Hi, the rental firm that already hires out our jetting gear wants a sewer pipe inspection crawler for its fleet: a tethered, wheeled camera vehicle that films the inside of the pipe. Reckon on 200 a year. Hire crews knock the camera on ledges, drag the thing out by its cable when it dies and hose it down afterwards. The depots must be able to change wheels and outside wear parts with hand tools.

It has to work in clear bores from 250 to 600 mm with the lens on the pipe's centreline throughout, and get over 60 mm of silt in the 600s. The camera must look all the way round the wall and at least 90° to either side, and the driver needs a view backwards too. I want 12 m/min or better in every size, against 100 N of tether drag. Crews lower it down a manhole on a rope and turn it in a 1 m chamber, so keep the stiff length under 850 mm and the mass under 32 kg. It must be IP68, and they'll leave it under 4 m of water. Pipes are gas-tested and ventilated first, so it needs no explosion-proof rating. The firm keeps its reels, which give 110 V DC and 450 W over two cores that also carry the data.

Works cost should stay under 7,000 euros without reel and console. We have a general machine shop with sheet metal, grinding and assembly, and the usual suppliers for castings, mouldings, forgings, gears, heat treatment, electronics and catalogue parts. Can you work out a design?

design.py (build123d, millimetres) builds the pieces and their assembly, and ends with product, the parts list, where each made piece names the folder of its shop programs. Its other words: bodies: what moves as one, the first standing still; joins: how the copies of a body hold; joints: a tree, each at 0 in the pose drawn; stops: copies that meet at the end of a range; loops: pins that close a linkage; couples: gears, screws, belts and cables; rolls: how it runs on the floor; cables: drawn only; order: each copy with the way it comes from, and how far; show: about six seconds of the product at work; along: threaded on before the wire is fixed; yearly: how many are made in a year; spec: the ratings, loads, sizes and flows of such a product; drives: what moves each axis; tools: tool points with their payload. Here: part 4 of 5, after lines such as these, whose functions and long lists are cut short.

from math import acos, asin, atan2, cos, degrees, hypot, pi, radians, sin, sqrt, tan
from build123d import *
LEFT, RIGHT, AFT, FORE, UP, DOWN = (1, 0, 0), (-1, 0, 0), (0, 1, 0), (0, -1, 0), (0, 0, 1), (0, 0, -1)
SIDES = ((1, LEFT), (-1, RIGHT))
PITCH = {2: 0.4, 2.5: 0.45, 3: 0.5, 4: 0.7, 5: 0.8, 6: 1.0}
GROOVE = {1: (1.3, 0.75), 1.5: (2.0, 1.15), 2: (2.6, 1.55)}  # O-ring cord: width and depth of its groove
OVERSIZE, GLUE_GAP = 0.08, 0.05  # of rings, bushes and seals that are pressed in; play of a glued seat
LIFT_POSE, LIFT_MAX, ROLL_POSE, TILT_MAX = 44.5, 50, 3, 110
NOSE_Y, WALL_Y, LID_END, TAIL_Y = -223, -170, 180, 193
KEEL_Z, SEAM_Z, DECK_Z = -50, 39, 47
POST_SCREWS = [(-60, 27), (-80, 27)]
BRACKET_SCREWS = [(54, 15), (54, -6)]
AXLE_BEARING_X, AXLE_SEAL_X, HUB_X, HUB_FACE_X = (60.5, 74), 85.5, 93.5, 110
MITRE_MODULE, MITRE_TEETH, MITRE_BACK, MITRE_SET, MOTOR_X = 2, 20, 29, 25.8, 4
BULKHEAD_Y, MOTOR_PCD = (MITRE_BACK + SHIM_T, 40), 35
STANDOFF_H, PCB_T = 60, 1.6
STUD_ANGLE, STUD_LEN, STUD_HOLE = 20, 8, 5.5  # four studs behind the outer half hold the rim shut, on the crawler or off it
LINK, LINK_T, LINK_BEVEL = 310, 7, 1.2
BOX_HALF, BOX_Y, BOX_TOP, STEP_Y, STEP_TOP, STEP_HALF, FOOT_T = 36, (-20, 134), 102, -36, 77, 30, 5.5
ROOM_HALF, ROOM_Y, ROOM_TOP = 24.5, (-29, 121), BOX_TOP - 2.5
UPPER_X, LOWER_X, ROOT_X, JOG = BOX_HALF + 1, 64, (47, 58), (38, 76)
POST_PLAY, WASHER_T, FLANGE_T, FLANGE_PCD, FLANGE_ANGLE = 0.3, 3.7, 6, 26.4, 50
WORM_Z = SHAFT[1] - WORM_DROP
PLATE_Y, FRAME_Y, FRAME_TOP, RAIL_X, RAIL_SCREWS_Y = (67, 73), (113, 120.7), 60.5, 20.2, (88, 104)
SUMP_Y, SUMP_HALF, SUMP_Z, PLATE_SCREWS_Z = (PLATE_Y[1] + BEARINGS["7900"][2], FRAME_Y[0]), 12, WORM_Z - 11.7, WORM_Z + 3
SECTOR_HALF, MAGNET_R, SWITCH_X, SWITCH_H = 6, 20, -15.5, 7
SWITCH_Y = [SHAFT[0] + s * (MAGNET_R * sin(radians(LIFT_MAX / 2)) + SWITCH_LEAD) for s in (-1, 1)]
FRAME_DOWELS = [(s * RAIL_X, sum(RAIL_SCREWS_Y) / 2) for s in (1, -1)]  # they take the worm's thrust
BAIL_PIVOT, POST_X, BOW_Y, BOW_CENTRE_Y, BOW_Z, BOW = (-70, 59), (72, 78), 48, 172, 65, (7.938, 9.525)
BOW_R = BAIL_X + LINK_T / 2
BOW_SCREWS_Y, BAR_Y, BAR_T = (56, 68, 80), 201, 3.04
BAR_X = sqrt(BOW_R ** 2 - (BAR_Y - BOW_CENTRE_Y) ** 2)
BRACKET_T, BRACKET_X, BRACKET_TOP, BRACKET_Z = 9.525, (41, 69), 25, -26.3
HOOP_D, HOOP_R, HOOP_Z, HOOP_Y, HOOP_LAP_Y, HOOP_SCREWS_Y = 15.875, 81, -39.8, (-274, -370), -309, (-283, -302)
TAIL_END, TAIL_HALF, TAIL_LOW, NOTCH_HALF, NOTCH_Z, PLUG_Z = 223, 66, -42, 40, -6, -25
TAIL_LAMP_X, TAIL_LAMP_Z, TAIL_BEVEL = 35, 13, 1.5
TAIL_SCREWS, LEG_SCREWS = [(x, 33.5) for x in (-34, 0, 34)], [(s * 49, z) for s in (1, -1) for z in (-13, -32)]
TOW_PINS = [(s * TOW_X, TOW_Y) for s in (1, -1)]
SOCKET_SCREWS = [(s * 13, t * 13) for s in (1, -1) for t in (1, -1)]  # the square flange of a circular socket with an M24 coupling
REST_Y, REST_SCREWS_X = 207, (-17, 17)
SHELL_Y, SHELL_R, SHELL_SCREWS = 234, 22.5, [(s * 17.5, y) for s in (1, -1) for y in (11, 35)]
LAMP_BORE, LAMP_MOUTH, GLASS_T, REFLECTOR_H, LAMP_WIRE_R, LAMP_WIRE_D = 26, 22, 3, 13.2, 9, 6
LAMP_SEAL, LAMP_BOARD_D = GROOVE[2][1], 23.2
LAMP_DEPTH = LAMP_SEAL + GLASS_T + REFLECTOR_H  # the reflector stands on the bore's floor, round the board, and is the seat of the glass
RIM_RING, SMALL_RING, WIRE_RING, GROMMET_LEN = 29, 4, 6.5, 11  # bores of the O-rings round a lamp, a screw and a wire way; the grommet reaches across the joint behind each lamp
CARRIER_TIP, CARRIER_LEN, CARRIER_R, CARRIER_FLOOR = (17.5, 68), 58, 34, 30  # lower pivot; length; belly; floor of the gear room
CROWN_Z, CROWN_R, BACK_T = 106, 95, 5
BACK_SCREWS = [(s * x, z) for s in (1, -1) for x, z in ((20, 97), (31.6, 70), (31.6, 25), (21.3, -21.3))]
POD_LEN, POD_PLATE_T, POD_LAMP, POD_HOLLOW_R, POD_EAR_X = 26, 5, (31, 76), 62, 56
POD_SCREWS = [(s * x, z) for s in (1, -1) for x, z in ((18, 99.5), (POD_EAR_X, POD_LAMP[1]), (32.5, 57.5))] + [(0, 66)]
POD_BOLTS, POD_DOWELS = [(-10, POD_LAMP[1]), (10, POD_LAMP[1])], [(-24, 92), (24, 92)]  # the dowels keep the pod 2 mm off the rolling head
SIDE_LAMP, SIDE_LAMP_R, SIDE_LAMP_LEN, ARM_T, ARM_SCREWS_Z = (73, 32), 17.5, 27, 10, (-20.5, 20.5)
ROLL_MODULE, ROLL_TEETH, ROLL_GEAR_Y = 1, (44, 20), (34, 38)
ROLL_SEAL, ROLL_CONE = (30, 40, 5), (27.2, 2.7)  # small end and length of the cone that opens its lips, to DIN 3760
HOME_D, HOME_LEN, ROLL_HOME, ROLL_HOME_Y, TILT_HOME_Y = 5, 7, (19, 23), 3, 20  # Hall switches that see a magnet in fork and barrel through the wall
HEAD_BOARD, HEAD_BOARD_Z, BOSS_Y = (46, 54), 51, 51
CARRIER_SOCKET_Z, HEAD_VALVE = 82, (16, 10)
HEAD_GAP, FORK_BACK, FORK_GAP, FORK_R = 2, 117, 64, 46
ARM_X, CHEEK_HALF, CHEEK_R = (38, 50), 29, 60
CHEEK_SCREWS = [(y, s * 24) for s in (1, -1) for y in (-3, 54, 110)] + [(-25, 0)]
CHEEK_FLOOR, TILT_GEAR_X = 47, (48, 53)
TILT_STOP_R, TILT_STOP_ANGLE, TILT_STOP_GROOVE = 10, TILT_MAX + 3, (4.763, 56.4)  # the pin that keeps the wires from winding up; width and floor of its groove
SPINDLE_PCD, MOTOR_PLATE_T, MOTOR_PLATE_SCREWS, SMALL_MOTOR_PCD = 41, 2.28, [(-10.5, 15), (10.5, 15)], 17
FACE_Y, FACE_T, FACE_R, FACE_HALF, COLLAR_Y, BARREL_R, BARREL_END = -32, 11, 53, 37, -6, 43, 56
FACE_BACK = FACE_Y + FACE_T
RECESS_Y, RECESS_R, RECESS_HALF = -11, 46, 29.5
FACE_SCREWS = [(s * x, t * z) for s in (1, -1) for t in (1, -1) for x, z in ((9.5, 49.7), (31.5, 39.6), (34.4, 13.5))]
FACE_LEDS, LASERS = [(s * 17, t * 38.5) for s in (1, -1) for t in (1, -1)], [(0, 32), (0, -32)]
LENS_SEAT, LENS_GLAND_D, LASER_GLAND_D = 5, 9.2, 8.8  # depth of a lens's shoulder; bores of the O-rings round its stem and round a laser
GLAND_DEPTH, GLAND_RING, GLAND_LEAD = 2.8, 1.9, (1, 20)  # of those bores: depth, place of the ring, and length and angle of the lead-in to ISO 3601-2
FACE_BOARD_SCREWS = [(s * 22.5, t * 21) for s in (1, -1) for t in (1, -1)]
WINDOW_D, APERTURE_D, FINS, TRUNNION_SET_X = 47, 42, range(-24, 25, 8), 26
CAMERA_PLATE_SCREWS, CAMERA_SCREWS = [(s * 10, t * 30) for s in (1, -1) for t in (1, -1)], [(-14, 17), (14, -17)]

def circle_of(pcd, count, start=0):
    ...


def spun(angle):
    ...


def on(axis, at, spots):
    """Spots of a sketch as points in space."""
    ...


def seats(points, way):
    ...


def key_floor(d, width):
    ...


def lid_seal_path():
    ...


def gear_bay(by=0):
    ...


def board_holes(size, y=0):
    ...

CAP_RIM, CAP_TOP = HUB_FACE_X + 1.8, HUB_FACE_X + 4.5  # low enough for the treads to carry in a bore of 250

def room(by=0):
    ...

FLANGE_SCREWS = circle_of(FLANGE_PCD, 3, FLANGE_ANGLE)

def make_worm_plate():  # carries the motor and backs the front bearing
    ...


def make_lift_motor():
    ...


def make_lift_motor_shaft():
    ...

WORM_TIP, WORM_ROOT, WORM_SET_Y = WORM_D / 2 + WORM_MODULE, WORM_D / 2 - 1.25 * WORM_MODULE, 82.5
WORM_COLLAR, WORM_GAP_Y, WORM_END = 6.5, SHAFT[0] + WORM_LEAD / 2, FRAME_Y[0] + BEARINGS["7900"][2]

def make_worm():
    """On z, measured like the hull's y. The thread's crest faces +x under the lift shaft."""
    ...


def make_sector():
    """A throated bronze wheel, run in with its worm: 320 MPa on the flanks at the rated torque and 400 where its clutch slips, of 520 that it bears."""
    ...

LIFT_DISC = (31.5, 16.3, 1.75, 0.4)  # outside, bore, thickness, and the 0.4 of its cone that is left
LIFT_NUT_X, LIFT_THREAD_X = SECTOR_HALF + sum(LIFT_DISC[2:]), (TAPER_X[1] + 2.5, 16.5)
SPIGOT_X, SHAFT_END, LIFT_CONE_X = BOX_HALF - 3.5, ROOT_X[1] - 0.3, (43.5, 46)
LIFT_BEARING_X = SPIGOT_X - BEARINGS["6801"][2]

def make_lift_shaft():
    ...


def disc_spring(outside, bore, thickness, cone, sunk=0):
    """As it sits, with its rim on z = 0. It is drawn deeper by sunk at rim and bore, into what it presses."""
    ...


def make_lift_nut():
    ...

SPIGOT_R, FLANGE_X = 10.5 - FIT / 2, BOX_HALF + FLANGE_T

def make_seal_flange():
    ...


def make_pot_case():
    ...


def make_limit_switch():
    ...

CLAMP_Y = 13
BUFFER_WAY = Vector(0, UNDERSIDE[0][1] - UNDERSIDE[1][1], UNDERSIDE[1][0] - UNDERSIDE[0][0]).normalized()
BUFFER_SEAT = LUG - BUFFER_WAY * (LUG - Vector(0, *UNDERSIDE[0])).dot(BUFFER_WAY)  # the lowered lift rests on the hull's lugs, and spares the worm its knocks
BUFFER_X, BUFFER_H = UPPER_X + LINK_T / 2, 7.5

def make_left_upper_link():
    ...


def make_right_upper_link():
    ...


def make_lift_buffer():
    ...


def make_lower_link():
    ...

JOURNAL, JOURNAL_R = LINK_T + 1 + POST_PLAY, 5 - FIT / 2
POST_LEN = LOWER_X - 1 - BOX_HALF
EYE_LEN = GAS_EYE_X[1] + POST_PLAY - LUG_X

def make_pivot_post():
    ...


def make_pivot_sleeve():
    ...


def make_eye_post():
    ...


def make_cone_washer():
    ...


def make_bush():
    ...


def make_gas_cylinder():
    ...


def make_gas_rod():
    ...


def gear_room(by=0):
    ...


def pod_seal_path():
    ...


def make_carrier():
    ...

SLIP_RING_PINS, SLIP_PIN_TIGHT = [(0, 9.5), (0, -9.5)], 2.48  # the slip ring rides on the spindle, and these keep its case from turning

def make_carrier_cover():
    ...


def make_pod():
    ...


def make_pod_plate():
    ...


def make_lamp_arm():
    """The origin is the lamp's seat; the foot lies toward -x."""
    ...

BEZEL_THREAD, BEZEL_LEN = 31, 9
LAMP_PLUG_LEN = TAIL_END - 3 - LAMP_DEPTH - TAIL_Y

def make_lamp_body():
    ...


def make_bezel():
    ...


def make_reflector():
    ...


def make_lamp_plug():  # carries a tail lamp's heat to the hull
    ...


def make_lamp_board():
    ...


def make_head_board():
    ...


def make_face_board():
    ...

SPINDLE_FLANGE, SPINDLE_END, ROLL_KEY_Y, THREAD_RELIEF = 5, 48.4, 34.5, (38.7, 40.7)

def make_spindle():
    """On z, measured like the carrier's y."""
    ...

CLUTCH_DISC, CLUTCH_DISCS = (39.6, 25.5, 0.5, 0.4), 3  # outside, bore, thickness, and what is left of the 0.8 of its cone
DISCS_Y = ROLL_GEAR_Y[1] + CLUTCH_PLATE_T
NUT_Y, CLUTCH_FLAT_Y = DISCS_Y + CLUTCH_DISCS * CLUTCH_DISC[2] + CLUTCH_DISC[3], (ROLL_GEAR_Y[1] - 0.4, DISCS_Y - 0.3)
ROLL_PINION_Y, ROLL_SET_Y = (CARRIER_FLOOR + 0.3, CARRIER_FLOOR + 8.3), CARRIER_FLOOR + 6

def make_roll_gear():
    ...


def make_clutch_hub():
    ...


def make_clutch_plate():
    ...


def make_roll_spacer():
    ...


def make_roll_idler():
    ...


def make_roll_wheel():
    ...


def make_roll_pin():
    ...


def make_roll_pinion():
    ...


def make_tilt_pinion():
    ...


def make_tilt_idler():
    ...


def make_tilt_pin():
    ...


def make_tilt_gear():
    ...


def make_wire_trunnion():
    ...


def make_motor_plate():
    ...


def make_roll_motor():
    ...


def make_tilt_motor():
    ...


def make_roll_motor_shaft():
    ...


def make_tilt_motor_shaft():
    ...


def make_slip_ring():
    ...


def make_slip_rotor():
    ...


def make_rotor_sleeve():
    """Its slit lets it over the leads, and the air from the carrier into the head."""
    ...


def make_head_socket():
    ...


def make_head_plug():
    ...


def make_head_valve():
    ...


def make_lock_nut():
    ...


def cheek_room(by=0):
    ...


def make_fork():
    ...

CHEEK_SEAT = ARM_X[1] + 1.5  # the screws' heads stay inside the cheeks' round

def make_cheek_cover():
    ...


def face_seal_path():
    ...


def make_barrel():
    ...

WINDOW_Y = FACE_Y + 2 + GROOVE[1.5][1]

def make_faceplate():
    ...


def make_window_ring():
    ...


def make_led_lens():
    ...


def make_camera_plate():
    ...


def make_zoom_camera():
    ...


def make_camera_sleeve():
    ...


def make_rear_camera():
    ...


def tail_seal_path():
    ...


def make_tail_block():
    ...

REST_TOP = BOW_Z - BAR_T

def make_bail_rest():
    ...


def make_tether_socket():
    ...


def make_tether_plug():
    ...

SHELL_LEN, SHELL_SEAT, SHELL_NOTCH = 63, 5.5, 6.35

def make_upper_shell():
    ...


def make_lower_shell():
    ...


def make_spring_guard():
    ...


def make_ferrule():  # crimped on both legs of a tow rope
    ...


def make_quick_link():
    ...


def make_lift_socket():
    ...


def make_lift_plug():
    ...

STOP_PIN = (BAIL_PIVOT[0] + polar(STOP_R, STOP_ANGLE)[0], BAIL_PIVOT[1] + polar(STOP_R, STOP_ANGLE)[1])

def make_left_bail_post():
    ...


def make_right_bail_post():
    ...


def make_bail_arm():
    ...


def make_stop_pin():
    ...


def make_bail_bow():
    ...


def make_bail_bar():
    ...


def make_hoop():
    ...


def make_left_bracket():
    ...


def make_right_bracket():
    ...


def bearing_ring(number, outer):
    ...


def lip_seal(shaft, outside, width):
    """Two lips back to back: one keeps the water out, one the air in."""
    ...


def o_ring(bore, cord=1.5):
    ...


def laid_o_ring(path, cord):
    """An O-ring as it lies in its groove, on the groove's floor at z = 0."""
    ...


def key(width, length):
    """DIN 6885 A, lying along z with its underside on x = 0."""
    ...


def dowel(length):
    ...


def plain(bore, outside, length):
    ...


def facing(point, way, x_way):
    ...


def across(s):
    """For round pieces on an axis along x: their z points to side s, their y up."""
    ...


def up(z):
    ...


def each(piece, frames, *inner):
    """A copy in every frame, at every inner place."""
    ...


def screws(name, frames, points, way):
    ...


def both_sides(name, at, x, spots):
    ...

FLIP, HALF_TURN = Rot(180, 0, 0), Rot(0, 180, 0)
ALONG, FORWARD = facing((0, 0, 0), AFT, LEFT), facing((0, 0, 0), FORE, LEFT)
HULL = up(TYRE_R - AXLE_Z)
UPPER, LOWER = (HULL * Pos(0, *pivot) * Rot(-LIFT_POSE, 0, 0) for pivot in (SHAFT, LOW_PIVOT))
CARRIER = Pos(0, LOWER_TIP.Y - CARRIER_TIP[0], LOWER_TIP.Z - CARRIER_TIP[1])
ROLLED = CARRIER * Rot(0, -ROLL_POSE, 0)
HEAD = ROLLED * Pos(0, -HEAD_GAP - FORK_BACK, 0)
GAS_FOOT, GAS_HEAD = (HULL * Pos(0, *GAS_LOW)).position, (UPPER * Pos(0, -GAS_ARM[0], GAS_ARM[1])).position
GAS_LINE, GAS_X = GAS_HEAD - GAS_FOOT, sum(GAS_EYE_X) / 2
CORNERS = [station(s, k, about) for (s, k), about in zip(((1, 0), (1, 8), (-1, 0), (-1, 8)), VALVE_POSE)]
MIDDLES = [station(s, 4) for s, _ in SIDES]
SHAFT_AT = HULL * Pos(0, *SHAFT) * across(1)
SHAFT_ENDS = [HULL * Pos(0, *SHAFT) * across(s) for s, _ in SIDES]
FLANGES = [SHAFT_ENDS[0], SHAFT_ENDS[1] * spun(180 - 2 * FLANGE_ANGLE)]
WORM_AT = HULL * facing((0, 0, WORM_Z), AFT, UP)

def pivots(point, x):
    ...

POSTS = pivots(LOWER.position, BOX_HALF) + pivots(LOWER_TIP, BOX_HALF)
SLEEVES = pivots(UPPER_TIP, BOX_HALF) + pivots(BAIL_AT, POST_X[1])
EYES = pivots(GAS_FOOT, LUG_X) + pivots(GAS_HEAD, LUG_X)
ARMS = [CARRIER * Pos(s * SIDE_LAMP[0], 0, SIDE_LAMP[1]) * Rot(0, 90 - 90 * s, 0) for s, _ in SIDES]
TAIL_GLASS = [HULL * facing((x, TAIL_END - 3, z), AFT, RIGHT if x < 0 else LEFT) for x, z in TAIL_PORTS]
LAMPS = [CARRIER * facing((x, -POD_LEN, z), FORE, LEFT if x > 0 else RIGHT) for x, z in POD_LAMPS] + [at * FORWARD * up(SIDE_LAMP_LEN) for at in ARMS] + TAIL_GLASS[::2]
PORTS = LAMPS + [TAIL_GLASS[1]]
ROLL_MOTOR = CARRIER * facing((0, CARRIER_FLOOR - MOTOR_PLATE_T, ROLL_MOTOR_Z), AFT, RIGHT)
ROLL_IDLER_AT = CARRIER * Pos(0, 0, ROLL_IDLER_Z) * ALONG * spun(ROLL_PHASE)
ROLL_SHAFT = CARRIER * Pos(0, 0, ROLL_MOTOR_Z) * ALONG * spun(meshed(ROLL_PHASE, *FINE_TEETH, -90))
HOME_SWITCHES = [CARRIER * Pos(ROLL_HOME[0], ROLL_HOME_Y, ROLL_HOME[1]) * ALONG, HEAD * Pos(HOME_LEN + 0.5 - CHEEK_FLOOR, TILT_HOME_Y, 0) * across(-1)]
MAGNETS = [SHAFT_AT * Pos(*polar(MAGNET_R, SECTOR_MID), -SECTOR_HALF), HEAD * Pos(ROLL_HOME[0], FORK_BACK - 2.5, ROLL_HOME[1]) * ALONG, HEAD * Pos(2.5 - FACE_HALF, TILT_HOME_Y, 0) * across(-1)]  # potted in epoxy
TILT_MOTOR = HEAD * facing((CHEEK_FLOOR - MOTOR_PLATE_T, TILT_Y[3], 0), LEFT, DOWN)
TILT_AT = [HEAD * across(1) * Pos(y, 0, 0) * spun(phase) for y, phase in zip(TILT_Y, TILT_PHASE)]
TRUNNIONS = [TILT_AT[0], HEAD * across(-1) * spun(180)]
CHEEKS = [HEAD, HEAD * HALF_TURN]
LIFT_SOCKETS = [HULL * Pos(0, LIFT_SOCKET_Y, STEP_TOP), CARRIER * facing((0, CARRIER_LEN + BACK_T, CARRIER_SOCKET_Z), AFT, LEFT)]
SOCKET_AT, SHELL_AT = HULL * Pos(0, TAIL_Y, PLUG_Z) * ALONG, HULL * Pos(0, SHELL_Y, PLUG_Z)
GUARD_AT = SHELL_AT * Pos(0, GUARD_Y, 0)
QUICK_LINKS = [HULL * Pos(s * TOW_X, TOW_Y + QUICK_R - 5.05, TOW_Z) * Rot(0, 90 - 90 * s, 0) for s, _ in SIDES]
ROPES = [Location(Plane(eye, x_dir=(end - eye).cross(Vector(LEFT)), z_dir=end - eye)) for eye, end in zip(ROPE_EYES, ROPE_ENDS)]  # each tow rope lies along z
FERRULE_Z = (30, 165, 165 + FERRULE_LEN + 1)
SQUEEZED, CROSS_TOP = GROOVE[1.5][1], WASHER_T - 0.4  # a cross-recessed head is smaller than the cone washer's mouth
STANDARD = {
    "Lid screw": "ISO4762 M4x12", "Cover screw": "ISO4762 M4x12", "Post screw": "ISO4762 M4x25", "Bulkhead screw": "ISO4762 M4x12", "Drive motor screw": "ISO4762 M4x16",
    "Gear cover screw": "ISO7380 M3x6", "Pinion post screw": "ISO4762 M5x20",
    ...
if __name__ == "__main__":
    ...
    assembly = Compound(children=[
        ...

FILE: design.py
        *each(dowel(12), HULL, *[Pos(x, y, DECK_Z - 5) for x, y in FRAME_DOWELS]),  # Frame dowel
        *each(make_limit_switch(), HULL, *[Pos(SWITCH_X, y, FRAME_TOP) for y in SWITCH_Y]),  # Limit switch
        *screws("Switch screw", HULL, [(SWITCH_X, y, FRAME_TOP + SWITCH_H) for y in SWITCH_Y], UP),  # Switch screw
        HULL * make_worm_plate(),  # Worm plate-1
        *screws("Worm plate screw", HULL, [(s * RAIL_X, PLATE_Y[0], PLATE_SCREWS_Z) for s, _ in SIDES], FORE),  # Worm plate screw
        WORM_AT * up(PLATE_Y[0]) * spun(90) * make_lift_motor(),  # Lift motor-1
        WORM_AT * up(PLATE_Y[0]) * make_lift_motor_shaft(),  # Lift motor shaft-1
        *screws("Lift motor screw", HULL, [(s * 13, PLATE_Y[1], WORM_Z) for s, _ in SIDES], AFT),  # Lift motor screw
        WORM_AT * make_worm(),  # Worm-1
        *screws("Worm set screw", WORM_AT, [(WORM_COLLAR, 0, WORM_SET_Y)], LEFT),  # Worm set screw
        WORM_AT * up(PLATE_Y[1]) * bearing_ring("7900", True),  # Worm front bearing outer-1
        WORM_AT * up(PLATE_Y[1]) * bearing_ring("7900", False),  # Worm front bearing inner-1
        WORM_AT * up(FRAME_Y[0]) * bearing_ring("7900", True),  # Worm rear bearing outer-1
        WORM_AT * up(FRAME_Y[0]) * bearing_ring("7900", False),  # Worm rear bearing inner-1
        SHAFT_AT * spun(-LIFT_POSE) * make_lift_shaft(),  # Lift shaft-1
        SHAFT_AT * make_sector(),  # Sector-1
        SHAFT_AT * up(SECTOR_HALF) * disc_spring(*LIFT_DISC, sunk=0.02),  # Lift disc spring-1
        SHAFT_AT * up(LIFT_NUT_X) * make_lift_nut(),  # Lift nut-1
        *each(plain(0, 4, 2), MAGNETS),  # Magnet
        SHAFT_AT * make_pot_case(),  # Potentiometer-1
        SHAFT_AT * up(ROOM_HALF - 7) * plain(14 + GLUE_GAP, 17.2, 9.5),  # Potentiometer rotor-1
        *each(bearing_ring("6801", True), SHAFT_ENDS, up(LIFT_BEARING_X)),  # Lift bearing outer
        *each(bearing_ring("6801", False), SHAFT_ENDS, up(LIFT_BEARING_X)),  # Lift bearing inner
        *each(make_seal_flange(), FLANGES),  # Seal flange
        *each(o_ring(18.5), SHAFT_ENDS, up(SPIGOT_X + 1.8)),  # Flange O-ring
        *each(lip_seal(12, 18, 3), SHAFT_ENDS, up(FLANGE_X) * FLIP),  # Lift seal
        *screws("Flange screw", FLANGES, on("z", FLANGE_X, FLANGE_SCREWS), UP),  # Flange screw
        # links and gas springs
        UPPER * make_left_upper_link(),  # Left upper link-1
        UPPER * make_right_upper_link(),  # Right upper link-1
        *screws("Clamp screw", UPPER, [(s * sum(ROOT_X) / 2, CLAMP_Y, 8) for s, _ in SIDES], UP),  # Clamp screw
        *each(make_lift_buffer(), UPPER, *seats([BUFFER_SEAT + (s * BUFFER_X, 0, 0) for s, _ in SIDES], BUFFER_WAY)),  # Lift buffer
        *screws("Root screw", SHAFT_ENDS, [(0, 0, ROOT_X[1] + CROSS_TOP)], UP),  # Root screw
        *each(make_lower_link(), LOWER, *[Pos(s * (LOWER_X + LINK_T / 2), 0, 0) for s, _ in SIDES]),  # Lower link
        *each(make_pivot_post(), POSTS),  # Pivot post
        *each(make_pivot_sleeve(), SLEEVES),  # Pivot sleeve
        *each(make_eye_post(), EYES),  # Eye post
        *each(make_bush(), [at * up(POST_LEN) for at in POSTS] + SLEEVES[:2] + [at * up(POST_PLAY / 2) for at in SLEEVES[2:]]),  # Bush
        *each(make_cone_washer(), [at * up(z) for group, z in ((CORNERS, HUB_FACE_X + 2), (MIDDLES, CAP_TOP), (SHAFT_ENDS, ROOT_X[1]), (POSTS, POST_LEN + JOURNAL), (SLEEVES, JOURNAL), (EYES, EYE_LEN)) for at in group]),  # Cone washer
        *screws("Long pivot screw", POSTS, [(0, 0, POST_LEN + JOURNAL + CROSS_TOP)], UP),  # Long pivot screw
        *screws("Short pivot screw", SLEEVES, [(0, 0, JOURNAL + CROSS_TOP)], UP),  # Short pivot screw
        *screws("Eye screw", EYES, [(0, 0, EYE_LEN + CROSS_TOP)], UP),  # Eye screw
        *each(make_gas_cylinder(), [facing(GAS_FOOT + (s * GAS_X, 0, 0), GAS_LINE, LEFT) for s, _ in SIDES]),  # Gas spring
        *each(make_gas_rod(), [facing(GAS_HEAD + (s * GAS_X, 0, 0), -GAS_LINE, LEFT) for s, _ in SIDES]),  # Gas spring rod
        *each(make_lift_socket(), LIFT_SOCKETS),  # Lift socket
        LIFT_SOCKETS[0] * make_lift_plug(),  # Lift plug-1
        LIFT_SOCKETS[1] * make_lift_plug(),  # Carrier plug-1
        # carrier and lamps
        CARRIER * make_carrier(),  # Carrier-1
        CARRIER * make_carrier_cover(),  # Carrier cover-1
        CARRIER * Pos(0, CARRIER_LEN - SQUEEZED, 0) * facing((0, 0, 0), AFT, RIGHT) * laid_o_ring(gear_room(2.4), 1.5),  # Carrier O-ring-1
        *screws("Back screw", CARRIER, on("y", CARRIER_LEN + BACK_T - 2.5, BACK_SCREWS), AFT),  # Back screw
        CARRIER * Pos(HEAD_VALVE[0], CARRIER_LEN + BACK_T, HEAD_VALVE[1]) * ALONG * make_head_valve(),  # Head valve-1
        CARRIER * Pos(0, BOSS_Y, HEAD_BOARD_Z) * FORWARD * make_head_board(),  # Head board-1
        *screws("Head board screw", CARRIER, on("y", BOSS_Y - PCB_T, board_holes(HEAD_BOARD, HEAD_BOARD_Z)), FORE),  # Head board screw
        CARRIER * make_pod(),  # Pod-1
        CARRIER * Pos(0, -SQUEEZED, 0) * facing((0, 0, 0), AFT, RIGHT) * laid_o_ring(pod_seal_path(), 1.5),  # Pod O-ring-1
        *screws("Pod bolt", CARRIER, on("y", 8, POD_BOLTS), AFT),  # Pod bolt
        *each(dowel(10), CARRIER, *seats(on("y", -5, POD_DOWELS), AFT)),  # Pod dowel
        CARRIER * make_pod_plate(),  # Pod plate-1
        *screws("Pod screw", CARRIER, on("y", 2.5 - POD_LEN - POD_PLATE_T, POD_SCREWS), FORE),  # Pod screw
        *each(make_lamp_arm(), ARMS),  # Lamp arm
        *screws("Arm screw", ARMS, on("x", BOX_HALF + 5.5 - SIDE_LAMP[0], [(ARM_T / 2, z) for z in ARM_SCREWS_Z]), LEFT),  # Arm screw
        *each(o_ring(26.5), ARMS, FORWARD * up(0.75 - SQUEEZED)),  # Arm O-ring
        *each(make_lamp_body(), ARMS, FORWARD),  # Lamp body
        *screws("Lamp screw", ARMS, [(0, ARM_T + 5.2, 0)], AFT),  # Lamp screw
        *each(make_bezel(), ARMS, FORWARD * up(SIDE_LAMP_LEN)),  # Bezel
        *each(o_ring(SMALL_RING), ARMS, Pos(0, SQUEEZED / 2, 0) * ALONG),  # Small O-ring
        *each(o_ring(WIRE_RING, 1), ARMS, Pos(BOX_HALF - SIDE_LAMP[0] + GROOVE[1][1] / 2, ARM_T / 2, 0) * across(1)),  # Wire O-ring
        *each(o_ring(RIM_RING), [at * up(0.75 - SQUEEZED) for at in LAMPS[:2]] + [at * up(0.8 - BEZEL_LEN) for at in LAMPS[2:4]]),  # Rim O-ring
        *each(o_ring(LAMP_MOUTH, 2), PORTS, up(-LAMP_SEAL / 2)),  # Lamp O-ring
        *each(plain(0, LAMP_BORE - 0.2, GLASS_T), PORTS, up(-LAMP_SEAL - GLASS_T)),  # Lamp glass
        *each(make_reflector(), LAMPS, up(-LAMP_DEPTH)),  # Reflector
        *each(make_lamp_board(), LAMPS, up(-LAMP_DEPTH)),  # Lamp board
        *each(plain(3.5, LAMP_WIRE_D + 0.3, GROMMET_LEN), LAMPS, Pos(-LAMP_WIRE_R, 0, -LAMP_DEPTH - 0.5 - GROMMET_LEN)),  # Grommet
        # roll drive
        ROLLED * ALONG * make_spindle(),  # Spindle-1
        HEAD * Pos(0, FORK_BACK - SPINDLE_FLANGE, 0) * ALONG * up(0.75 - SQUEEZED) * o_ring(24.5),  # Spindle O-ring-1
        *screws("Spindle screw", ROLLED * ALONG, on("z", -HEAD_GAP, circle_of(SPINDLE_PCD, 4, 45)), UP),  # Spindle screw
        CARRIER * ALONG * lip_seal(*ROLL_SEAL),  # Roll seal-1
        *each(bearing_ring("6805", True), CARRIER * ALONG, up(7), up(CARRIER_FLOOR - 7)),  # Roll bearing outer
        *each(bearing_ring("6805", False), CARRIER * ALONG, up(7), up(CARRIER_FLOOR - 7)),  # Roll bearing inner
        ROLLED * ALONG * make_roll_gear(),  # Roll gear-1
        ROLLED * ALONG * make_roll_spacer(),  # Roll spacer-1
        ROLLED * ALONG * make_clutch_hub(),  # Clutch hub-1
        ROLLED * ALONG * up(ROLL_GEAR_Y[1]) * make_clutch_plate(),  # Clutch plate-1
        *each(disc_spring(*CLUTCH_DISC, sunk=0.15), ROLLED * ALONG, *[up(DISCS_Y + k * CLUTCH_DISC[2]) for k in range(CLUTCH_DISCS)]),  # Clutch spring
        ROLLED * ALONG * Pos(key_floor(25, 4), 0, ROLL_KEY_Y - 0.3) * key(4, 8),  # Roll key-1
        ROLLED * ALONG * up(NUT_Y) * make_lock_nut(),  # Lock nut-1
        CARRIER * ALONG * make_slip_ring(),  # Slip ring-1
        ROLLED * ALONG * make_slip_rotor(),  # Slip ring rotor-1
        ROLLED * ALONG * make_rotor_sleeve(),  # Rotor sleeve-1
        *each(plain(0, 2.5, 8), CARRIER, *seats(on("y", BOSS_Y - 2, SLIP_RING_PINS), AFT)),  # Slip ring pin
        *each(make_motor_plate(), [ROLL_MOTOR, TILT_MOTOR]),  # Motor plate
        *screws("Motor plate screw", [ROLL_MOTOR, TILT_MOTOR], on("z", MOTOR_PLATE_T, MOTOR_PLATE_SCREWS), UP),  # Motor plate screw
        *screws("Head motor screw", [ROLL_MOTOR, TILT_MOTOR], on("z", MOTOR_PLATE_T, circle_of(SMALL_MOTOR_PCD, 2)), UP),  # Head motor screw
        ROLL_MOTOR * make_roll_motor(),  # Roll motor-1
        ROLL_SHAFT * up(CARRIER_FLOOR - MOTOR_PLATE_T) * make_roll_motor_shaft(),  # Roll motor shaft-1
        ROLL_SHAFT * make_roll_pinion(),  # Roll pinion-1
        *screws("Roll set screw", ROLL_SHAFT, [(4, 0, ROLL_SET_Y)], LEFT),  # Roll set screw
        ROLL_IDLER_AT * make_roll_wheel(),  # Roll wheel-1
        ROLL_IDLER_AT * make_roll_idler(),  # Roll idler-1
        ROLL_IDLER_AT * make_roll_pin(),  # Roll pin-1
        *each(plain(0, HOME_D - GLUE_GAP, HOME_LEN), HOME_SWITCHES),  # Home switch
        # fork and tilt drive
        HEAD * make_fork(),  # Fork-1
        *each(make_cheek_cover(), CHEEKS),  # Cheek cover
        *each(laid_o_ring(cheek_room(2.6), 1.5), CHEEKS, across(1) * up(ARM_X[1] - SQUEEZED)),  # Cheek O-ring
        *screws("Cheek screw", CHEEKS, on("x", CHEEK_SEAT, CHEEK_SCREWS), LEFT),  # Cheek screw
        HEAD * make_head_socket(),  # Head socket-1
        HEAD * make_head_plug(),  # Head plug-1
        TILT_MOTOR * make_tilt_motor(),  # Tilt motor-1
        TILT_AT[3] * up(CHEEK_FLOOR - MOTOR_PLATE_T) * make_tilt_motor_shaft(),  # Tilt motor shaft-1
        TILT_AT[3] * make_tilt_pinion(),  # Tilt pinion-1
        *screws("Tilt set screw", TILT_AT[3], [(4.5, 0, sum(TILT_GEAR_X) / 2)], LEFT),  # Tilt set screw
        *each(make_tilt_idler(), TILT_AT[1:3]),  # Tilt idler
        *each(make_tilt_pin(), TILT_AT[1:3]),  # Tilt pin
        TRUNNIONS[0] * make_tilt_gear(),  # Tilt gear-1
        TRUNNIONS[0] * Pos(TILT_STOP_R, 0, TILT_GEAR_X[0]) * plain(0, 4, 8),  # Tilt stop-1
        TRUNNIONS[1] * make_wire_trunnion(),  # Wire trunnion-1
        *each(o_ring(7.5), TRUNNIONS, up(33)),  # Trunnion O-ring
        *each(bearing_ring("6801", True), TRUNNIONS, up(CHEEK_FLOOR - 5)),  # Tilt bearing outer
        *each(bearing_ring("6801", False), TRUNNIONS, up(CHEEK_FLOOR - 5)),  # Tilt bearing inner
        *each(lip_seal(12, 18, 3), TRUNNIONS, up(ARM_X[0] + 0.9)),  # Tilt seal
        # camera barrel
        HEAD * make_barrel(),  # Barrel-1
        *screws("Trunnion set screw", HEAD, [(s * TRUNNION_SET_X, -10.2, 0) for s, _ in SIDES], FORE),  # Trunnion set screw
        HEAD * Pos(0, RECESS_Y, 0) * FORWARD * make_camera_plate(),  # Camera plate-1
        HEAD * Pos(0, RECESS_Y, 0) * FORWARD * make_zoom_camera(),  # Zoom camera-1
        *screws("Camera screw", HEAD, on("y", RECESS_Y - MOTOR_PLATE_T, CAMERA_SCREWS + CAMERA_PLATE_SCREWS), FORE),  # Camera screw
        HEAD * make_faceplate(),  # Faceplate-1
        HEAD * Pos(0, FACE_BACK + SQUEEZED, 0) * FORWARD * laid_o_ring(face_seal_path(), 1.5),  # Face O-ring-1
        *screws("Face screw", HEAD, on("y", FACE_Y + 5, FACE_SCREWS), FORE),  # Face screw
        HEAD * ALONG * up(WINDOW_Y - SQUEEZED / 2) * o_ring(WINDOW_D - 3),  # Window O-ring-1
        HEAD * ALONG * up(WINDOW_Y) * plain(0, WINDOW_D - 0.2, GLASS_T),  # Window-1
        HEAD * ALONG * up(WINDOW_Y + GLASS_T) * make_window_ring(),  # Window ring-1
        *each(make_led_lens(), HEAD, *[Pos(x, FACE_Y + 9.5, z) * FORWARD for x, z in FACE_LEDS]),  # LED lens
        *each(o_ring(6.5), HEAD, *[Pos(x, FACE_Y + LENS_SEAT + GLAND_RING, z) * ALONG for x, z in FACE_LEDS]),  # Lens O-ring
        *each(o_ring(6), HEAD, *[Pos(x, FACE_BACK - GLAND_RING, z) * ALONG for x, z in LASERS]),  # Laser O-ring
        *each(plain(0, 6.44, 14), HEAD, *[Pos(x, FACE_Y + 0.3, z) * ALONG for x, z in LASERS]),  # Laser
        HEAD * Pos(0, FACE_BACK + PCB_T, 0) * FORWARD * make_face_board(),  # Face board-1
        *screws("Face board screw", HEAD, on("y", FACE_BACK + PCB_T, FACE_BOARD_SCREWS), AFT),  # Face board screw
        # tail and tether
        HULL * make_tail_block(),  # Tail block-1
        HULL * Pos(0, TAIL_Y + SQUEEZED, 0) * FORWARD * laid_o_ring(tail_seal_path(), 1.5),  # Tail O-ring-1
        *screws("Tail screw", HULL, on("y", TAIL_END - 6.5, TAIL_SCREWS), AFT),  # Tail screw
        *screws("Leg screw", HULL, on("y", TAIL_Y + 8, LEG_SCREWS), AFT),  # Leg screw
        *each(make_lamp_plug(), TAIL_GLASS[::2], up(-LAMP_DEPTH - LAMP_PLUG_LEN)),  # Lamp plug
        HULL * Pos(0, TAIL_Y, TAIL_LAMP_Z) * ALONG * make_rear_camera(),  # Rear camera-1
        HULL * Pos(0, TAIL_Y, TAIL_LAMP_Z) * ALONG * make_camera_sleeve(),  # Camera sleeve-1
        HULL * make_bail_rest(),  # Bail rest-1
        *screws("Rest screw", HULL, [(x, REST_Y, DECK_Z + 4) for x in REST_SCREWS_X], UP),  # Rest screw
        SOCKET_AT * up(0.75 - SQUEEZED) * o_ring(24.5),  # Socket O-ring-1
        SOCKET_AT * make_tether_socket(),  # Tether socket-1
        *screws("Socket screw", SOCKET_AT, on("z", 3, SOCKET_SCREWS), UP),  # Socket screw
        SOCKET_AT * make_tether_plug(),  # Tether plug-1
        SHELL_AT * make_upper_shell(),  # Upper shell-1
        SHELL_AT * make_lower_shell(),  # Lower shell-1
        *screws("Shell screw", SHELL_AT, on("z", SHELL_SEAT, SHELL_SCREWS), UP),  # Shell screw
        GUARD_AT * make_spring_guard(),  # Spring guard-1
        *each(make_quick_link(), QUICK_LINKS),  # Quick link
        *screws("Tow screw", HULL, on("z", TAIL_LOW, TOW_PINS), DOWN),  # Tow screw
        *each(make_ferrule(), ROPES, *map(up, FERRULE_Z)),  # Ferrule
        # bail and hoop
        HULL * make_left_bail_post(),  # Left bail post-1
        HULL * make_right_bail_post(),  # Right bail post-1
        *both_sides("Post screw", HULL, POST_X[1], POST_SCREWS),  # Post screw
        *each(make_stop_pin(), pivots((HULL * Pos(0, *STOP_PIN)).position, POST_X[0])),  # Stop pin
        *each(make_bail_arm(), HULL, *[Pos(s * BOW_R, 0, 0) for s, _ in SIDES]),  # Bail arm
        HULL * up(BOW_Z) * make_bail_bow(),  # Bail bow-1

        *screws("Bow screw", HULL, [(s * BOW_R, y, BOW_Z + BOW[1] - 3.2) for s, _ in SIDES for y in BOW_SCREWS_Y], UP),  # Bow screw
        HULL * Pos(0, BAR_Y, REST_TOP) * make_bail_bar(),  # Bail bar-1
        *screws("Bar screw", HULL, [(s * BAR_X, BAR_Y, REST_TOP) for s, _ in SIDES], DOWN),  # Bar screw
        HULL * make_left_bracket(),  # Left bracket-1
        HULL * make_right_bracket(),  # Right bracket-1
        *screws("Bracket screw", HULL, [(s * x, NOSE_Y - BRACKET_T, z) for s, _ in SIDES for x, z in BRACKET_SCREWS], FORE),  # Bracket screw
        HULL * up(HOOP_Z) * make_hoop(),  # Hoop-1
        *screws("Hoop screw", HULL, [(s * HOOP_R, y, BRACKET_Z) for s, _ in SIDES for y in HOOP_SCREWS_Y], UP),  # Hoop screw
    ])


# ---------------------------------------------------------------- the product
def made(material, finish, *names):
    return {name: {"folder": name.lower().replace(" ", "_"), "material": material, "finish": finish} for name in names}


def bought(what, finish, material, grams, **more):
    return {"bought": what, "finish": finish, "material": material, "grams": grams, **more}


def tapped(m, spots, z0, z1):
    return [{"male": False, "d": m, "pitch": PITCH[m], "from": [x, y, z0], "to": [x, y, z1]} for x, y in spots]


def thread(male, d, pitch, z0, z1):
    return [{"male": male, "d": d, "pitch": pitch, "from": [0, 0, z0], "to": [0, 0, z1]}]


def cross_screw(name):
    m, length = map(int, name.split(" M")[1].split("x"))
    return bought(f"countersunk screw with cross recess ISO 7046 M{m} x {length}, A2", "stainless steel", STAINLESS, round(0.5 + 0.12 * length, 1), threads=thread(True, m, PITCH[m], -0.54 * m, -length))


def nitrile(what):
    return {"bought": what, "finish": "black rubber", "material": "rubber NBR"}


def cord(path, d):
    return nitrile(f"O-ring {round(path.faces()[0].outer_wire().length / pi - d - 0.5)} x {d} NBR")


DRIVE_MOTOR = "planetary gear motor 42 mm, 24 V 70 W, 76:1, 41 rpm, 11.5 N m, keyed shaft 12 x 34, with Hall encoder"
LIFT_MOTOR = "planetary gear motor 32 mm, 24 V 15 W, 246:1, 24 rpm, 2 N m"
HEAD_MOTORS = {"Roll": ("flat spur gear motor 26 x 22, 12 V 1 W, 112:1, 44 rpm, 0.09 N m, with two-channel encoder", 25),
               "Tilt": ("spur gear motor 25 x 72, 12 V 1.5 W, 700:1, 8 rpm, 0.4 N m, with two-channel encoder and slip clutch", 115)}
WORM_BEARING = "angular contact ball bearing 7900 A5, 10 x 22 x 6"
HEAD_PLUG = "keyed wire-to-wire plug and socket, 2 x 10 ways, pitch 1, 1 A"
WHEEL = "pneumatic tyre 200 x 50 with inner tube and bent valve"
GAS_SPRING = "stainless gas spring 18/8, stroke 80, 75 N, with eyes"
SLIP_RING = "capsule slip ring 12.5 mm, 18 ways, 2 A"
POT = "hollow-shaft potentiometer 10 k, bore 14"
STEEL, CASE_STEEL, STAINLESS, BLACK = "steel C45", "case-hardening steel 16MnCr5", "stainless steel 304", "black plastic"
PIECES = {
    **made("aluminium 6061-T6", "aluminium", "Hull", "Lid", "Left cover", "Right cover", "Bulkhead", "Axle housing", "Corner hub", "Middle hub", "Wheel spacer", "Lift housing", "Worm frame", "Worm plate",
           "Left upper link", "Right upper link", "Lower link", "Carrier", "Carrier cover", "Pod", "Pod plate", "Lamp arm", "Lamp body", "Bezel", "Lamp plug", "Fork", "Cheek cover", "Barrel", "Faceplate",
           "Window ring", "Pinion post", "Wall ring", "Axle spacer", "Camera sleeve", "Tail block", "Upper shell", "Lower shell"),
    **made("aluminium 6061-T6", "polished aluminium", "Reflector"),
    **made("aluminium 5052-H32", "aluminium", "Gear cover", "Motor plate", "Camera plate"),
    **made("stainless steel 303", "stainless steel", "Idler pin", "Hub cap", "Seal flange", "Pivot post", "Pivot sleeve", "Eye post", "Cone washer",
           "Tilt pin", "Tilt pinion", "Roll pinion", "Roll pin", "Roll spacer", "Clutch hub", "Left bail post", "Right bail post", "Bail arm"),
    **made(STAINLESS, "stainless steel", "Bail bow", "Bail bar", "Left bracket", "Right bracket", "Hoop", "Clutch plate"),
    **made(CASE_STEEL, "blackened steel", "Axle gear", "Drive gear", "Idler"),
    **made("phosphor bronze", "bronze", "Sector"),
    **made("alloy steel 42CrMo4", "steel", "Worm"),  # from bar that is sold quenched and tempered
    **made("stainless steel 420", "stainless steel", "Stub axle", "Drive axle", "Lift shaft", "Spindle", "Tilt gear", "Wire trunnion"),  # hardened and ground where seals run
    **made("brass C360", "brass", "Roll gear", "Roll idler", "Roll wheel", "Tilt idler"),
    **made("steel DC01", "#e8490f paint", "Rim half", "Inner rim half"),
    **made("rubber NR", "black rubber", "Cone tread"),
    **made("acetal (POM)", BLACK, "Bail rest"),
    **made("FR4", "green plastic", "Control board", "Drive board", "Head board"),
    **made("FR4", "white plastic", "Lamp board", "Face board"),
    **{name: {"bought": what, "finish": "stainless steel", "material": STAINLESS} for name, what in STANDARD.items()},
    **{name: cross_screw(what) for name, what in STANDARD.items() if what.startswith("ISO7046")},
    **{f"{name} bearing {ring}": {"bought": f"BEARING {number}"} for ring in ("outer", "inner")
       for name, number in (("Axle", 6002), ("Wall", 6002), ("Idler", 6000), ("Pinion", 6001), ("Nose", 6801), ("Lift", 6801), ("Roll", 6805), ("Tilt", 6801))},
    **{f"Worm {end} bearing {ring}": bought(WORM_BEARING, "steel", "bearing steel 100Cr6", grams) for end in ("front", "rear") for ring, grams in (("outer", 6), ("inner", 3))},
    **{f"{name} O-ring": nitrile(f"ORING {bore}x1.5") for name, bore in (("Housing", 35.5), ("Flange", 18.5), ("Arm", 26.5), ("Small", SMALL_RING), ("Rim", RIM_RING), ("Lens", 6.5), ("Laser", 6),
                                                                     ("Spindle", 24.5), ("Trunnion", 7.5), ("Window", WINDOW_D - 3), ("Socket", 24.5))},
    "Lid O-ring": cord(lid_seal_path(), 2), "Lamp O-ring": nitrile(f"ORING {LAMP_MOUTH}x2"), "Wire O-ring": nitrile(f"ORING {WIRE_RING}x1"),
    **{f"{name} O-ring": cord(path, 1.5) for name, path in (("Cover", gear_bay(2.8)), ("Lift", room(2.8)), ("Carrier", gear_room(2.4)), ("Pod", pod_seal_path()), ("Cheek", cheek_room(2.6)),
                                                          ("Face", face_seal_path()), ("Tail", tail_seal_path()))},
    **{f"{name} seal": nitrile(f"double-acting shaft seal with opposed lips {size} NBR") for name, size in (("Axle", "20 x 32 x 7"), ("Lift", "12 x 18 x 3"), ("Tilt", "12 x 18 x 3"), ("Roll", "30 x 40 x 5"))},
    **{f"{name} key": {"bought": f"parallel key DIN 6885 {size}", "finish": "steel", "material": STEEL}
       for name, size in (("Pinion", "B 4 x 4 x 14"), ("Mitre", "B 5 x 5 x 12"), ("Gear", "B 5 x 5 x 10"), ("Drive", "B 5 x 5 x 14"), ("Hub", "A 5 x 5 x 16"), ("Roll", "A 4 x 4 x 8"))},
    "Standoff": bought(f"hexagon spacer M3 x {STANDOFF_H}, male and female", "aluminium", "aluminium 6061-T6", 4, threads=thread(True, 3, 0.5, 0, -5) + tapped(3, [(0, 0)], STANDOFF_H, STANDOFF_H - 8)),
    "Heat pad": bought("insulating thermal gap pad 42 x 68 x 0.5, 3 W/mK, adhesive on one side", "grey rubber", "silicone", 4),
    "Brake resistor": bought("thick-film power resistor SOT-227, 4.7 ohm 200 W", BLACK, "PBT-GF30", 30),
    "Axle clip": {"bought": "DIN6799 12"}, "Magnet": {"bought": "MAGNET 4x2"},
    **{f"{name} dowel": {"bought": f"ISO2338 4x{length}"} for name, length in (("Post", 12), ("Frame", 12))},
    "Bulkhead dowel": bought("pull dowel ISO 8735 6 x 20, with M4 thread", "steel", "bearing steel 100Cr6", 4),
    "Pod dowel": {"bought": "ISO2338 4x10", "finish": "stainless steel", "material": STAINLESS}, "Slip ring pin": {"bought": "ISO2338 2.5x8"},
    "Mitre clip": bought("circlip DIN 471 15 x 1", "blackened steel", "spring steel", 0.7, flexible=True),
    "Pinion shim": bought("shim ring 12 x 17 x 1", "steel", STEEL, 0.9), "Mitre shim": bought("shim ring DIN 988 15 x 21 x 1", "steel", STEEL, 1.3),
    "Clutch spring": bought("ball-bearing disc spring 39.6 x 25.5 x 0.5, free height 1.3, 105 N at a height of 0.9", "blackened steel", "spring steel", 2.8, flexible=True),
    "Lift disc spring": bought("disc spring DIN 2093 A 31.5, free height 2.45, 3900 N at three quarters of its travel", "blackened steel", "spring steel", 7.8),
    "Lift nut": {"bought": "ISO4035 M16x1.5"},
    "Lift buffer": bought("rubber buffer 8 x 7.5, 70 Shore, with M3 stud", "black rubber", "rubber NBR", 1, threads=thread(True, 3, 0.5, 0, -6)),
    "Home switch": bought("Hall switch 5 V in a 5 mm sleeve", BLACK, "PA6-GF30", 0.5),
    "Head socket": bought(HEAD_PLUG, "white plastic", "PA6", 0.6), "Head plug": bought(HEAD_PLUG, "white plastic", "PA6", 0.3),
    "Head valve": bought("short filling valve M8 with sealing washer and hexagon cap", "chrome", "brass C360", 8, threads=thread(True, 8, 1.25, 0, -BACK_T)),
    "Rim washer": {"bought": "ISO7089 M6", "finish": "stainless steel", "material": STAINLESS}, "Tilt stop": {"bought": "ISO2338 4x8", "finish": "stainless steel", "material": STAINLESS},
    "Stud washer": {"bought": "ISO7089 M4", "finish": "stainless steel", "material": STAINLESS}, "Rim nut": {"bought": "ISO10511 M4", "finish": "stainless steel", "material": STAINLESS},
    "Rim stud": bought("tip-ignition weld stud M4 x 8, small flange", "stainless steel", STAINLESS, 0.8, threads=thread(True, 4, 0.7, 0.8, STUD_LEN)),
    "Rim spring washer": bought("spring lock washer DIN 127 B 6", "stainless steel", "stainless spring steel 301", 0.9),
    "Stop pin": bought("slotted spring pin ISO 8752 6 x 12", "stainless steel", "stainless steel 420", 1.7),
    "Grommet": bought("rubber sleeve grommet 3.5 x 6.3 x 11", "black rubber", "rubber NBR", 0.2), "Rotor sleeve": bought("slit rubber bush 4.8 x 14 x 6", "black rubber", "rubber NBR", 1),
    "Bush": bought("flanged polymer plain bearing 10 x 12 x 8", "dark grey plastic", "acetal (POM)", 0.6),
    "Lock nut": bought("bearing lock nut KM5 M25 x 1.5", "steel", STEEL, 28, threads=thread(False, 25, 1.5, 0, 7)),
    "Drive motor": bought(DRIVE_MOTOR, "blackened steel", STEEL, 730, threads=tapped(4, circle_of(MOTOR_PCD, 4, 45), 0, -8)), "Drive motor shaft": bought(DRIVE_MOTOR, "steel", STEEL, 34),
    "Lift motor": bought(LIFT_MOTOR, "steel", STEEL, 290, threads=tapped(3, circle_of(26, 2), 0, -5)), "Lift motor shaft": bought(LIFT_MOTOR, "steel", STEEL, 5),
    **{f"{axis} motor": bought(what, "steel", STEEL, grams, threads=tapped(2.5, circle_of(SMALL_MOTOR_PCD, 2), 0, -5)) for axis, (what, grams) in HEAD_MOTORS.items()},
    **{f"{axis} motor shaft": bought(HEAD_MOTORS[axis][0], "steel", STEEL, grams) for axis, grams in (("Roll", 0.6), ("Tilt", 1))},
    "Mitre pinion": bought("stock mitre gear, module 2, 20 teeth, carburised, bore 12 with keyway", "blackened steel", CASE_STEEL, 70, threads=[{"male": False, "d": 4, "pitch": 0.7, "from": [0, 13, MITRE_SET], "to": [0, 6, MITRE_SET]}]),
    "Mitre wheel": bought("stock mitre gear, module 2, 20 teeth, carburised, bore 15 with keyway", "blackened steel", CASE_STEEL, 62, threads=[{"male": False, "d": 4, "pitch": 0.7, "from": [0, 13, MITRE_SET], "to": [0, 7.5, MITRE_SET]}]),
    "Tyre": bought(WHEEL, "black rubber", "rubber NR", 380), "Inner tube": bought(WHEEL, "black rubber", "rubber", 70), "Tyre valve": bought(WHEEL, "brass", "brass C360", 10),
    "Gas spring": bought(GAS_SPRING, "stainless steel", STAINLESS, 105), "Gas spring rod": bought(GAS_SPRING, "chrome", STAINLESS, 50),
    "Slip ring": bought(SLIP_RING, BLACK, "PA6-GF30", 8), "Slip ring rotor": bought(SLIP_RING, BLACK, "PA6-GF30", 0.3),
    "Potentiometer": bought(POT, "blue plastic", "PA6-GF30", 6), "Potentiometer rotor": bought(POT, BLACK, "PA6-GF30", 1),
    "Limit switch": bought("Hall limit switch 5 V, slotted flange mount with metal sleeve", BLACK, "PA6-GF30", 2),
    **{name: bought(what, finish, material, grams) for name, what, finish, material, grams in (
        ("Converter", "isolated DC/DC converter, half brick, 66-160 V to 24 V 500 W, with current limit, positive on/off logic", BLACK, "PBT-GF30", 140),
        ("Line filter", "power-line blocking choke, potted, 250 V 6 A", BLACK, "PBT-GF30", 40),
        ("Modem", "power-line Ethernet modem module 12 V 3 W", "dark grey plastic", "ABS", 35),
        ("Video server", "network video server module 12 V 3 W, with AHD input, serial port and two-port Ethernet switch", "dark grey plastic", "ABS", 20))},
    "Zoom camera": bought("block camera 2 MP, 10x optical zoom, autofocus, 12 V 3 W", BLACK, "PC", 95, threads=tapped(2.5, CAMERA_SCREWS, 0, -5)),
    "Rear camera": bought("bullet camera module 22 mm, 1 MP, AHD, 12 V 1 W", BLACK, "PC", 14),
    "Laser": bought("sealed laser pointer module 6.5 mm, 5 V 1 mW", "#2448b0 paint", "brass C360", 2),
    "LED lens": bought("LED collimator lens 11 mm", "clear", "acrylic", 0.5),
    "Window": bought("toughened glass disc 46.8 x 3", "clear", "glass", 13), "Lamp glass": bought("toughened glass disc 25.8 x 3, ground to 0.1", "clear", "glass", 4),
    "Deck valve": bought("Schrader filling valve M8 with sealing washer and hexagon cap", "chrome", "brass C360", 18, threads=thread(True, 8, 1.25, 0, -7)),
    "Lift socket": bought("sealed panel socket M12, 8 poles, 2 A", "nickel", "brass C360", 12, threads=thread(True, 12, 1, 0, -5) + thread(True, 12, 1, 4, 12)),
    "Lift plug": bought("sealed moulded cable plug M12, keyed, 8 poles, 2 A", BLACK, "PA6-GF30", 8, threads=thread(False, 12, 1, 4, 12)),
    "Carrier plug": bought("sealed metal cable plug M12, keyed, 8 poles, 2 A", "nickel", "brass C360", 20, threads=thread(False, 12, 1, 4, 12)),
    "Tether socket": bought("sealed flange socket, keyed, M24 coupling, 2 poles, 250 V 10 A", "#6b6848 paint", "aluminium 6061-T6", 35, threads=thread(True, 24, 1.5, 8, 20)),
    "Tether plug": bought("sealed cable plug, keyed, M24 coupling, 2 poles, 250 V 10 A", "#6b6848 paint", "aluminium 6061-T6", 60, threads=thread(False, 24, 1.5, 8, 20)),
    "Spring guard": bought("close-wound cable guard 18 x 300", "stainless steel", "stainless spring steel 301", 225),
    "Ferrule": bought("oval ferrule for 2.5 mm wire rope", "aluminium", "aluminium 5052-H32", 1),
    "Quick link": bought("quick link 5 mm", "stainless steel", "stainless steel 316", 21)}
PIECES["Lamp body"]["threads"] = thread(True, BEZEL_THREAD, 1, SIDE_LAMP_LEN - BEZEL_LEN + 1.8, SIDE_LAMP_LEN)
PIECES["Lift shaft"]["threads"] = thread(True, 16, 1.5, *LIFT_THREAD_X)
PIECES["Spindle"]["threads"] = thread(True, 25, 1.5, THREAD_RELIEF[1], SPINDLE_END)
PIECES["Bezel"]["threads"] = thread(False, BEZEL_THREAD, 1, 2 - BEZEL_LEN, -2)


def copies(name, *numbers):
    return [f"{name}-{n}" for n in numbers]


def batch(name, count, *which):
    """The copies of the first, second ... batch of so many."""
    return [f"{name}-{(k - 1) * count + n + 1}" for k in which or (1,) for n in range(count)]


def firsts(*names):
    return [f"{name}-1" for name in names]


def bearing(name, *numbers):
    return copies(f"{name} bearing outer", *numbers) + copies(f"{name} bearing inner", *numbers)


def xyz(place):
    return [round(c, 3) for c in (place.position if isinstance(place, Location) else Vector(place))]


def way(place, direction):
    return xyz((place * Pos(direction)).position - place.position)


HANDS = ((1, "left"), (2, "right"))
WHEELS = dict(enumerate(("left front", "left rear", "right rear", "right front", "left middle", "right middle"), 1))
GEAR_OF = {w: f"Axle gear-{w}" if w < 5 else f"Drive gear-{w - 4}" for w in WHEELS}
KEY_OF = {w: f"Gear key-{w}" if w < 5 else f"Drive key-{w - 4}" for w in WHEELS}
GEARS = [[GEAR_OF[front], *batch("Idler", 3, 2 * n - 1), GEAR_OF[n + 4], *batch("Idler", 3, 2 * n), GEAR_OF[front + 1]] for n, front in ((1, 1), (2, 3))]


def wheel(w):
    both = [f"{name}-{w}" for name in ("Axle spacer", "Hub key", "Cone tread", "Cone washer")] + [GEAR_OF[w], KEY_OF[w]] + batch("Axle bearing inner", 2, w)
    if w > 4:
        return [f"{name}-{w - 4}" for name in ("Drive axle", "Middle hub", "Hub cap", "Middle axle screw", "Mitre wheel", "Mitre set screw", "Mitre key", "Mitre clip", "Mitre shim",
                                                "Wall bearing inner")] + both + batch("Hub cap screw", 5, w - 4)
    return [f"{name}-{w}" for name in ("Stub axle", "Axle clip", "Corner hub", "Axle screw", "Wheel spacer", "Tyre", "Inner tube", "Tyre valve", "Rim half", "Inner rim half")] + both + [
        c for name in ("Spacer screw", "Rim stud", "Stud washer", "Rim nut", "Rim washer", "Rim spring washer", "Rim bolt") for c in batch(name, 4, w)]


BODIES = {
    "hull": ["Hull-1"],
    **{f"{name} wheel": wheel(w) for w, name in WHEELS.items()},
    **{f"idler {n}": [f"Idler-{n}", f"Idler bearing outer-{n}"] for n in range(1, 13)},
    **{f"{hand} motor shaft": [f"{name}-{n}" for name in ("Drive motor shaft", "Mitre pinion", "Pinion set screw", "Pinion key", "Pinion shim", "Pinion bearing inner", "Nose bearing inner")] for n, hand in HANDS},
    "upper links": firsts("Lift shaft", "Left upper link", "Right upper link", "Sector", "Lift disc spring", "Lift nut", "Magnet", "Potentiometer rotor") + copies("Bush", 5, 6) + copies("Cone washer", 7, 8, 19, 20)
    + [c for name in ("Clamp screw", "Root screw", "Lift bearing inner", "Lift buffer") for c in batch(name, 2)] + copies("Eye post", 3, 4) + copies("Eye screw", 3, 4),
    "worm": firsts("Worm", "Lift motor shaft", "Worm set screw", "Worm front bearing inner", "Worm rear bearing inner"),
    **{f"{hand} lower link": [f"Lower link-{n}", *copies("Bush", n, n + 2)] for n, hand in HANDS},
    **{f"{hand} gas spring": [f"Gas spring-{n}"] for n, hand in HANDS},
    **{f"{hand} gas rod": [f"Gas spring rod-{n}"] for n, hand in HANDS},
    "carrier": firsts("Carrier", "Carrier cover", "Carrier O-ring", "Head board", "Pod", "Pod O-ring", "Pod plate", "Roll seal", "Slip ring", "Motor plate", "Roll motor", "Roll pin", "Home switch", "Head valve", "Carrier plug") + ["Lift socket-2"]
    + [c for name, count in (("Back screw", 8), ("Head board screw", 4), ("Pod bolt", 2), ("Pod screw", 7), ("Lamp arm", 2), ("Arm screw", 4), ("Arm O-ring", 2), ("Lamp body", 2), ("Lamp screw", 2), ("Bezel", 2),
                             ("Small O-ring", 2), ("Wire O-ring", 2), ("Pod dowel", 2), ("Rim O-ring", 4), ("Grommet", 4), ("Lamp O-ring", 4), ("Lamp glass", 4), ("Reflector", 4), ("Lamp board", 4), ("Roll bearing outer", 2), ("Slip ring pin", 2), ("Motor plate screw", 2), ("Head motor screw", 2),
                             ("Pivot sleeve", 2), ("Short pivot screw", 2)) for c in batch(name, count)] + copies("Pivot post", 3, 4) + copies("Long pivot screw", 3, 4) + copies("Cone washer", 11, 12, 13, 14),
    "roll pinion": firsts("Roll motor shaft", "Roll pinion", "Roll set screw"),
    "roll idler": firsts("Roll idler", "Roll wheel"),
    "fork": firsts("Fork", "Spindle", "Spindle O-ring", "Roll gear", "Roll key", "Lock nut", "Slip ring rotor", "Rotor sleeve", "Tilt motor", "Roll spacer", "Clutch hub", "Clutch plate", "Head socket", "Head plug")
    + ["Motor plate-2", "Home switch-2", "Magnet-2"] + batch("Motor plate screw", 2, 2) + batch("Head motor screw", 2, 2)
    + [c for name, count in (("Spindle screw", 4), ("Clutch spring", CLUTCH_DISCS), ("Roll bearing inner", 2), ("Cheek cover", 2), ("Cheek O-ring", 2), ("Cheek screw", 14), ("Tilt pin", 2), ("Tilt bearing outer", 2), ("Tilt seal", 2)) for c in batch(name, count)],
    "tilt pinion": firsts("Tilt motor shaft", "Tilt pinion", "Tilt set screw"),
    **{f"tilt idler {n}": [f"Tilt idler-{n}"] for n in (1, 2)},
    "barrel": firsts("Barrel", "Tilt gear", "Tilt stop", "Wire trunnion", "Camera plate", "Zoom camera", "Faceplate", "Face O-ring", "Window O-ring", "Window", "Window ring", "Face board") + ["Magnet-3"]
    + [c for name, count in (("Trunnion O-ring", 2), ("Tilt bearing inner", 2), ("Trunnion set screw", 2), ("Camera screw", 6), ("Face screw", 12), ("LED lens", 4), ("Laser", 2), ("Lens O-ring", 4), ("Laser O-ring", 2),
                             ("Face board screw", 4)) for c in batch(name, count)],
    "bail": firsts("Bail bow", "Bail bar") + batch("Bail arm", 2) + batch("Bow screw", 6) + batch("Bar screw", 2) + copies("Bush", 7, 8)}

AXLE_OF = {w: f"Stub axle-{w}" if w < 5 else f"Drive axle-{w - 4}" for w in WHEELS}
HUB_OF = {w: f"Corner hub-{w}" if w < 5 else f"Middle hub-{w - 4}" for w in WHEELS}
HAND_OF = {1: "Left", 2: "Right"}
LAMP_SEATS = ["Pod-1", "Pod-1", *batch("Lamp body", 2), *batch("Lamp plug", 2)]
PRESSED = [
    *[(f"Axle bearing {ring}-{2 * w - k}", seat) for w in WHEELS for k in (0, 1) for ring, seat in (("outer", f"Axle housing-{w}"), ("inner", AXLE_OF[w]))],
    *[(f"Axle seal-{w}", f"Axle housing-{w}") for w in WHEELS],
    *[pair for n in range(1, 13) for pair in ((f"Idler bearing outer-{n}", f"Idler-{n}"), (f"Idler bearing inner-{n}", f"Idler pin-{n}"), (f"Idler pin-{n}", f"{HAND_OF[1 + (n > 6)]} cover-1"))],
    *zip(batch("Grommet", 6), LAMP_SEATS),
    ("Worm front bearing outer-1", "Worm frame-1"), ("Worm rear bearing outer-1", "Worm frame-1"), ("Worm front bearing inner-1", "Worm-1"), ("Worm rear bearing inner-1", "Worm-1"),
    ("Roll seal-1", "Carrier-1"), ("Slip ring rotor-1", "Rotor sleeve-1"), ("Window ring-1", "Faceplate-1"), ("Tilt stop-1", "Tilt gear-1"),
    ("Rotor sleeve-1", "Spindle-1"), ("Roll pin-1", "Carrier-1"), ("Roll wheel-1", "Roll idler-1"), ("Head plug-1", "Head socket-1"),
    *[pair for n, _ in HANDS for pair in (
        (f"Pinion bearing outer-{n}", f"Bulkhead-{n}"), (f"Nose bearing outer-{n}", f"Pinion post-{n}"),
        (f"Wall bearing outer-{n}", f"Wall ring-{n}"), (f"Wall bearing inner-{n}", f"Drive axle-{n}"), (f"Frame dowel-{n}", "Lid-1"),
        (f"Drive gear-{n}", f"Drive axle-{n}"), (f"Pod dowel-{n}", "Carrier-1"), (f"Slip ring pin-{n}", "Carrier cover-1"),
        *[(pin, f"Bulkhead-{n}") for pin in batch("Post dowel", 2, n) + batch("Bulkhead dowel", 2, n)])],
    *[pair for n, trunnion in ((1, "Tilt gear-1"), (2, "Wire trunnion-1")) for pair in (
        (f"Lift bearing outer-{n}", "Lift housing-1"), (f"Lift bearing inner-{n}", "Lift shaft-1"), (f"Lift seal-{n}", f"Seal flange-{n}"), (f"Roll bearing outer-{n}", "Carrier-1"), (f"Roll bearing inner-{n}", "Spindle-1"),
        (f"Tilt bearing outer-{n}", "Fork-1"), (f"Tilt bearing inner-{n}", trunnion), (f"Tilt seal-{n}", "Fork-1"), (f"Tilt pin-{n}", "Fork-1"), (f"Stop pin-{n}", f"{HAND_OF[n]} bail post-1"),
        (f"Bush-{n}", f"Lower link-{n}"), (f"Bush-{n + 2}", f"Lower link-{n}"), (f"Bush-{n + 4}", f"{HAND_OF[n]} upper link-1"), (f"Bush-{n + 6}", f"Bail arm-{n}"))]]
GLUED = [*[(f"Cone tread-{w}", HUB_OF[w]) for w in WHEELS], *[(c, "Faceplate-1") for c in batch("LED lens", 4) + batch("Laser", 2)], *zip(batch("Magnet", 3), firsts("Sector", "Fork", "Barrel")),
         *zip(batch("Home switch", 2), firsts("Carrier", "Fork")), ("Head socket-1", "Fork-1"), ("Rear camera-1", "Camera sleeve-1"), ("Heat pad-1", "Lid-1"),
         ("Potentiometer-1", "Lift housing-1"), ("Potentiometer rotor-1", "Lift shaft-1"), *[(f"Tyre valve-{w}", f"Inner tube-{w}") for w in range(1, 5)],  # the valves are vulcanised in
         *[(f"{name} bearing inner-{n}", f"Drive motor shaft-{n}") for n, _ in HANDS for name in ("Pinion", "Nose")],  # medium-strength retaining compound, which a puller parts
         *zip(batch("Lamp board", 6), LAMP_SEATS), *[(plug, "Tail block-1") for plug in batch("Lamp plug", 2)]]  # heat-conducting adhesive
# The gear bays, the mitre gears' sump and the worm's trough are packed with lithium EP grease, for the bronze without active sulphur; converter and brake resistor lie in heat-conducting paste.
JOINS = [[*pair, "press"] for pair in PRESSED] + [[*pair, "glue"] for pair in GLUED] + [[stud, f"Rim half-{w}", "weld"] for w in range(1, 5) for stud in batch("Rim stud", 4, w)] + [
    [f"{hand} upper link-1", "Lift shaft-1", "clamp"] for hand in HAND_OF.values()] + [[f"{half} shell-1", held, "clamp"] for half in ("Upper", "Lower") for held in firsts("Tether plug", "Spring guard")]


def hinge(name, carrier, moves, at, axis, **more):
    return {"name": name, "type": "hinge", "on": carrier, "moves": moves, "at": xyz(at), "axis": xyz(axis), **more}


def follows(follower, driver, ratio, *between):
    return {"follows": follower, "drive": driver, "ratio": ratio, "between": list(between)}


JOINT_OF = {**{GEAR_OF[w]: f"{name.split()[0]} drive" if "front" in name else f"{name} wheel" for w, name in WHEELS.items()}, **{f"Idler-{n}": f"idler {n}" for n in range(1, 13)}}
TILT_AXIS = way(HEAD, LEFT)
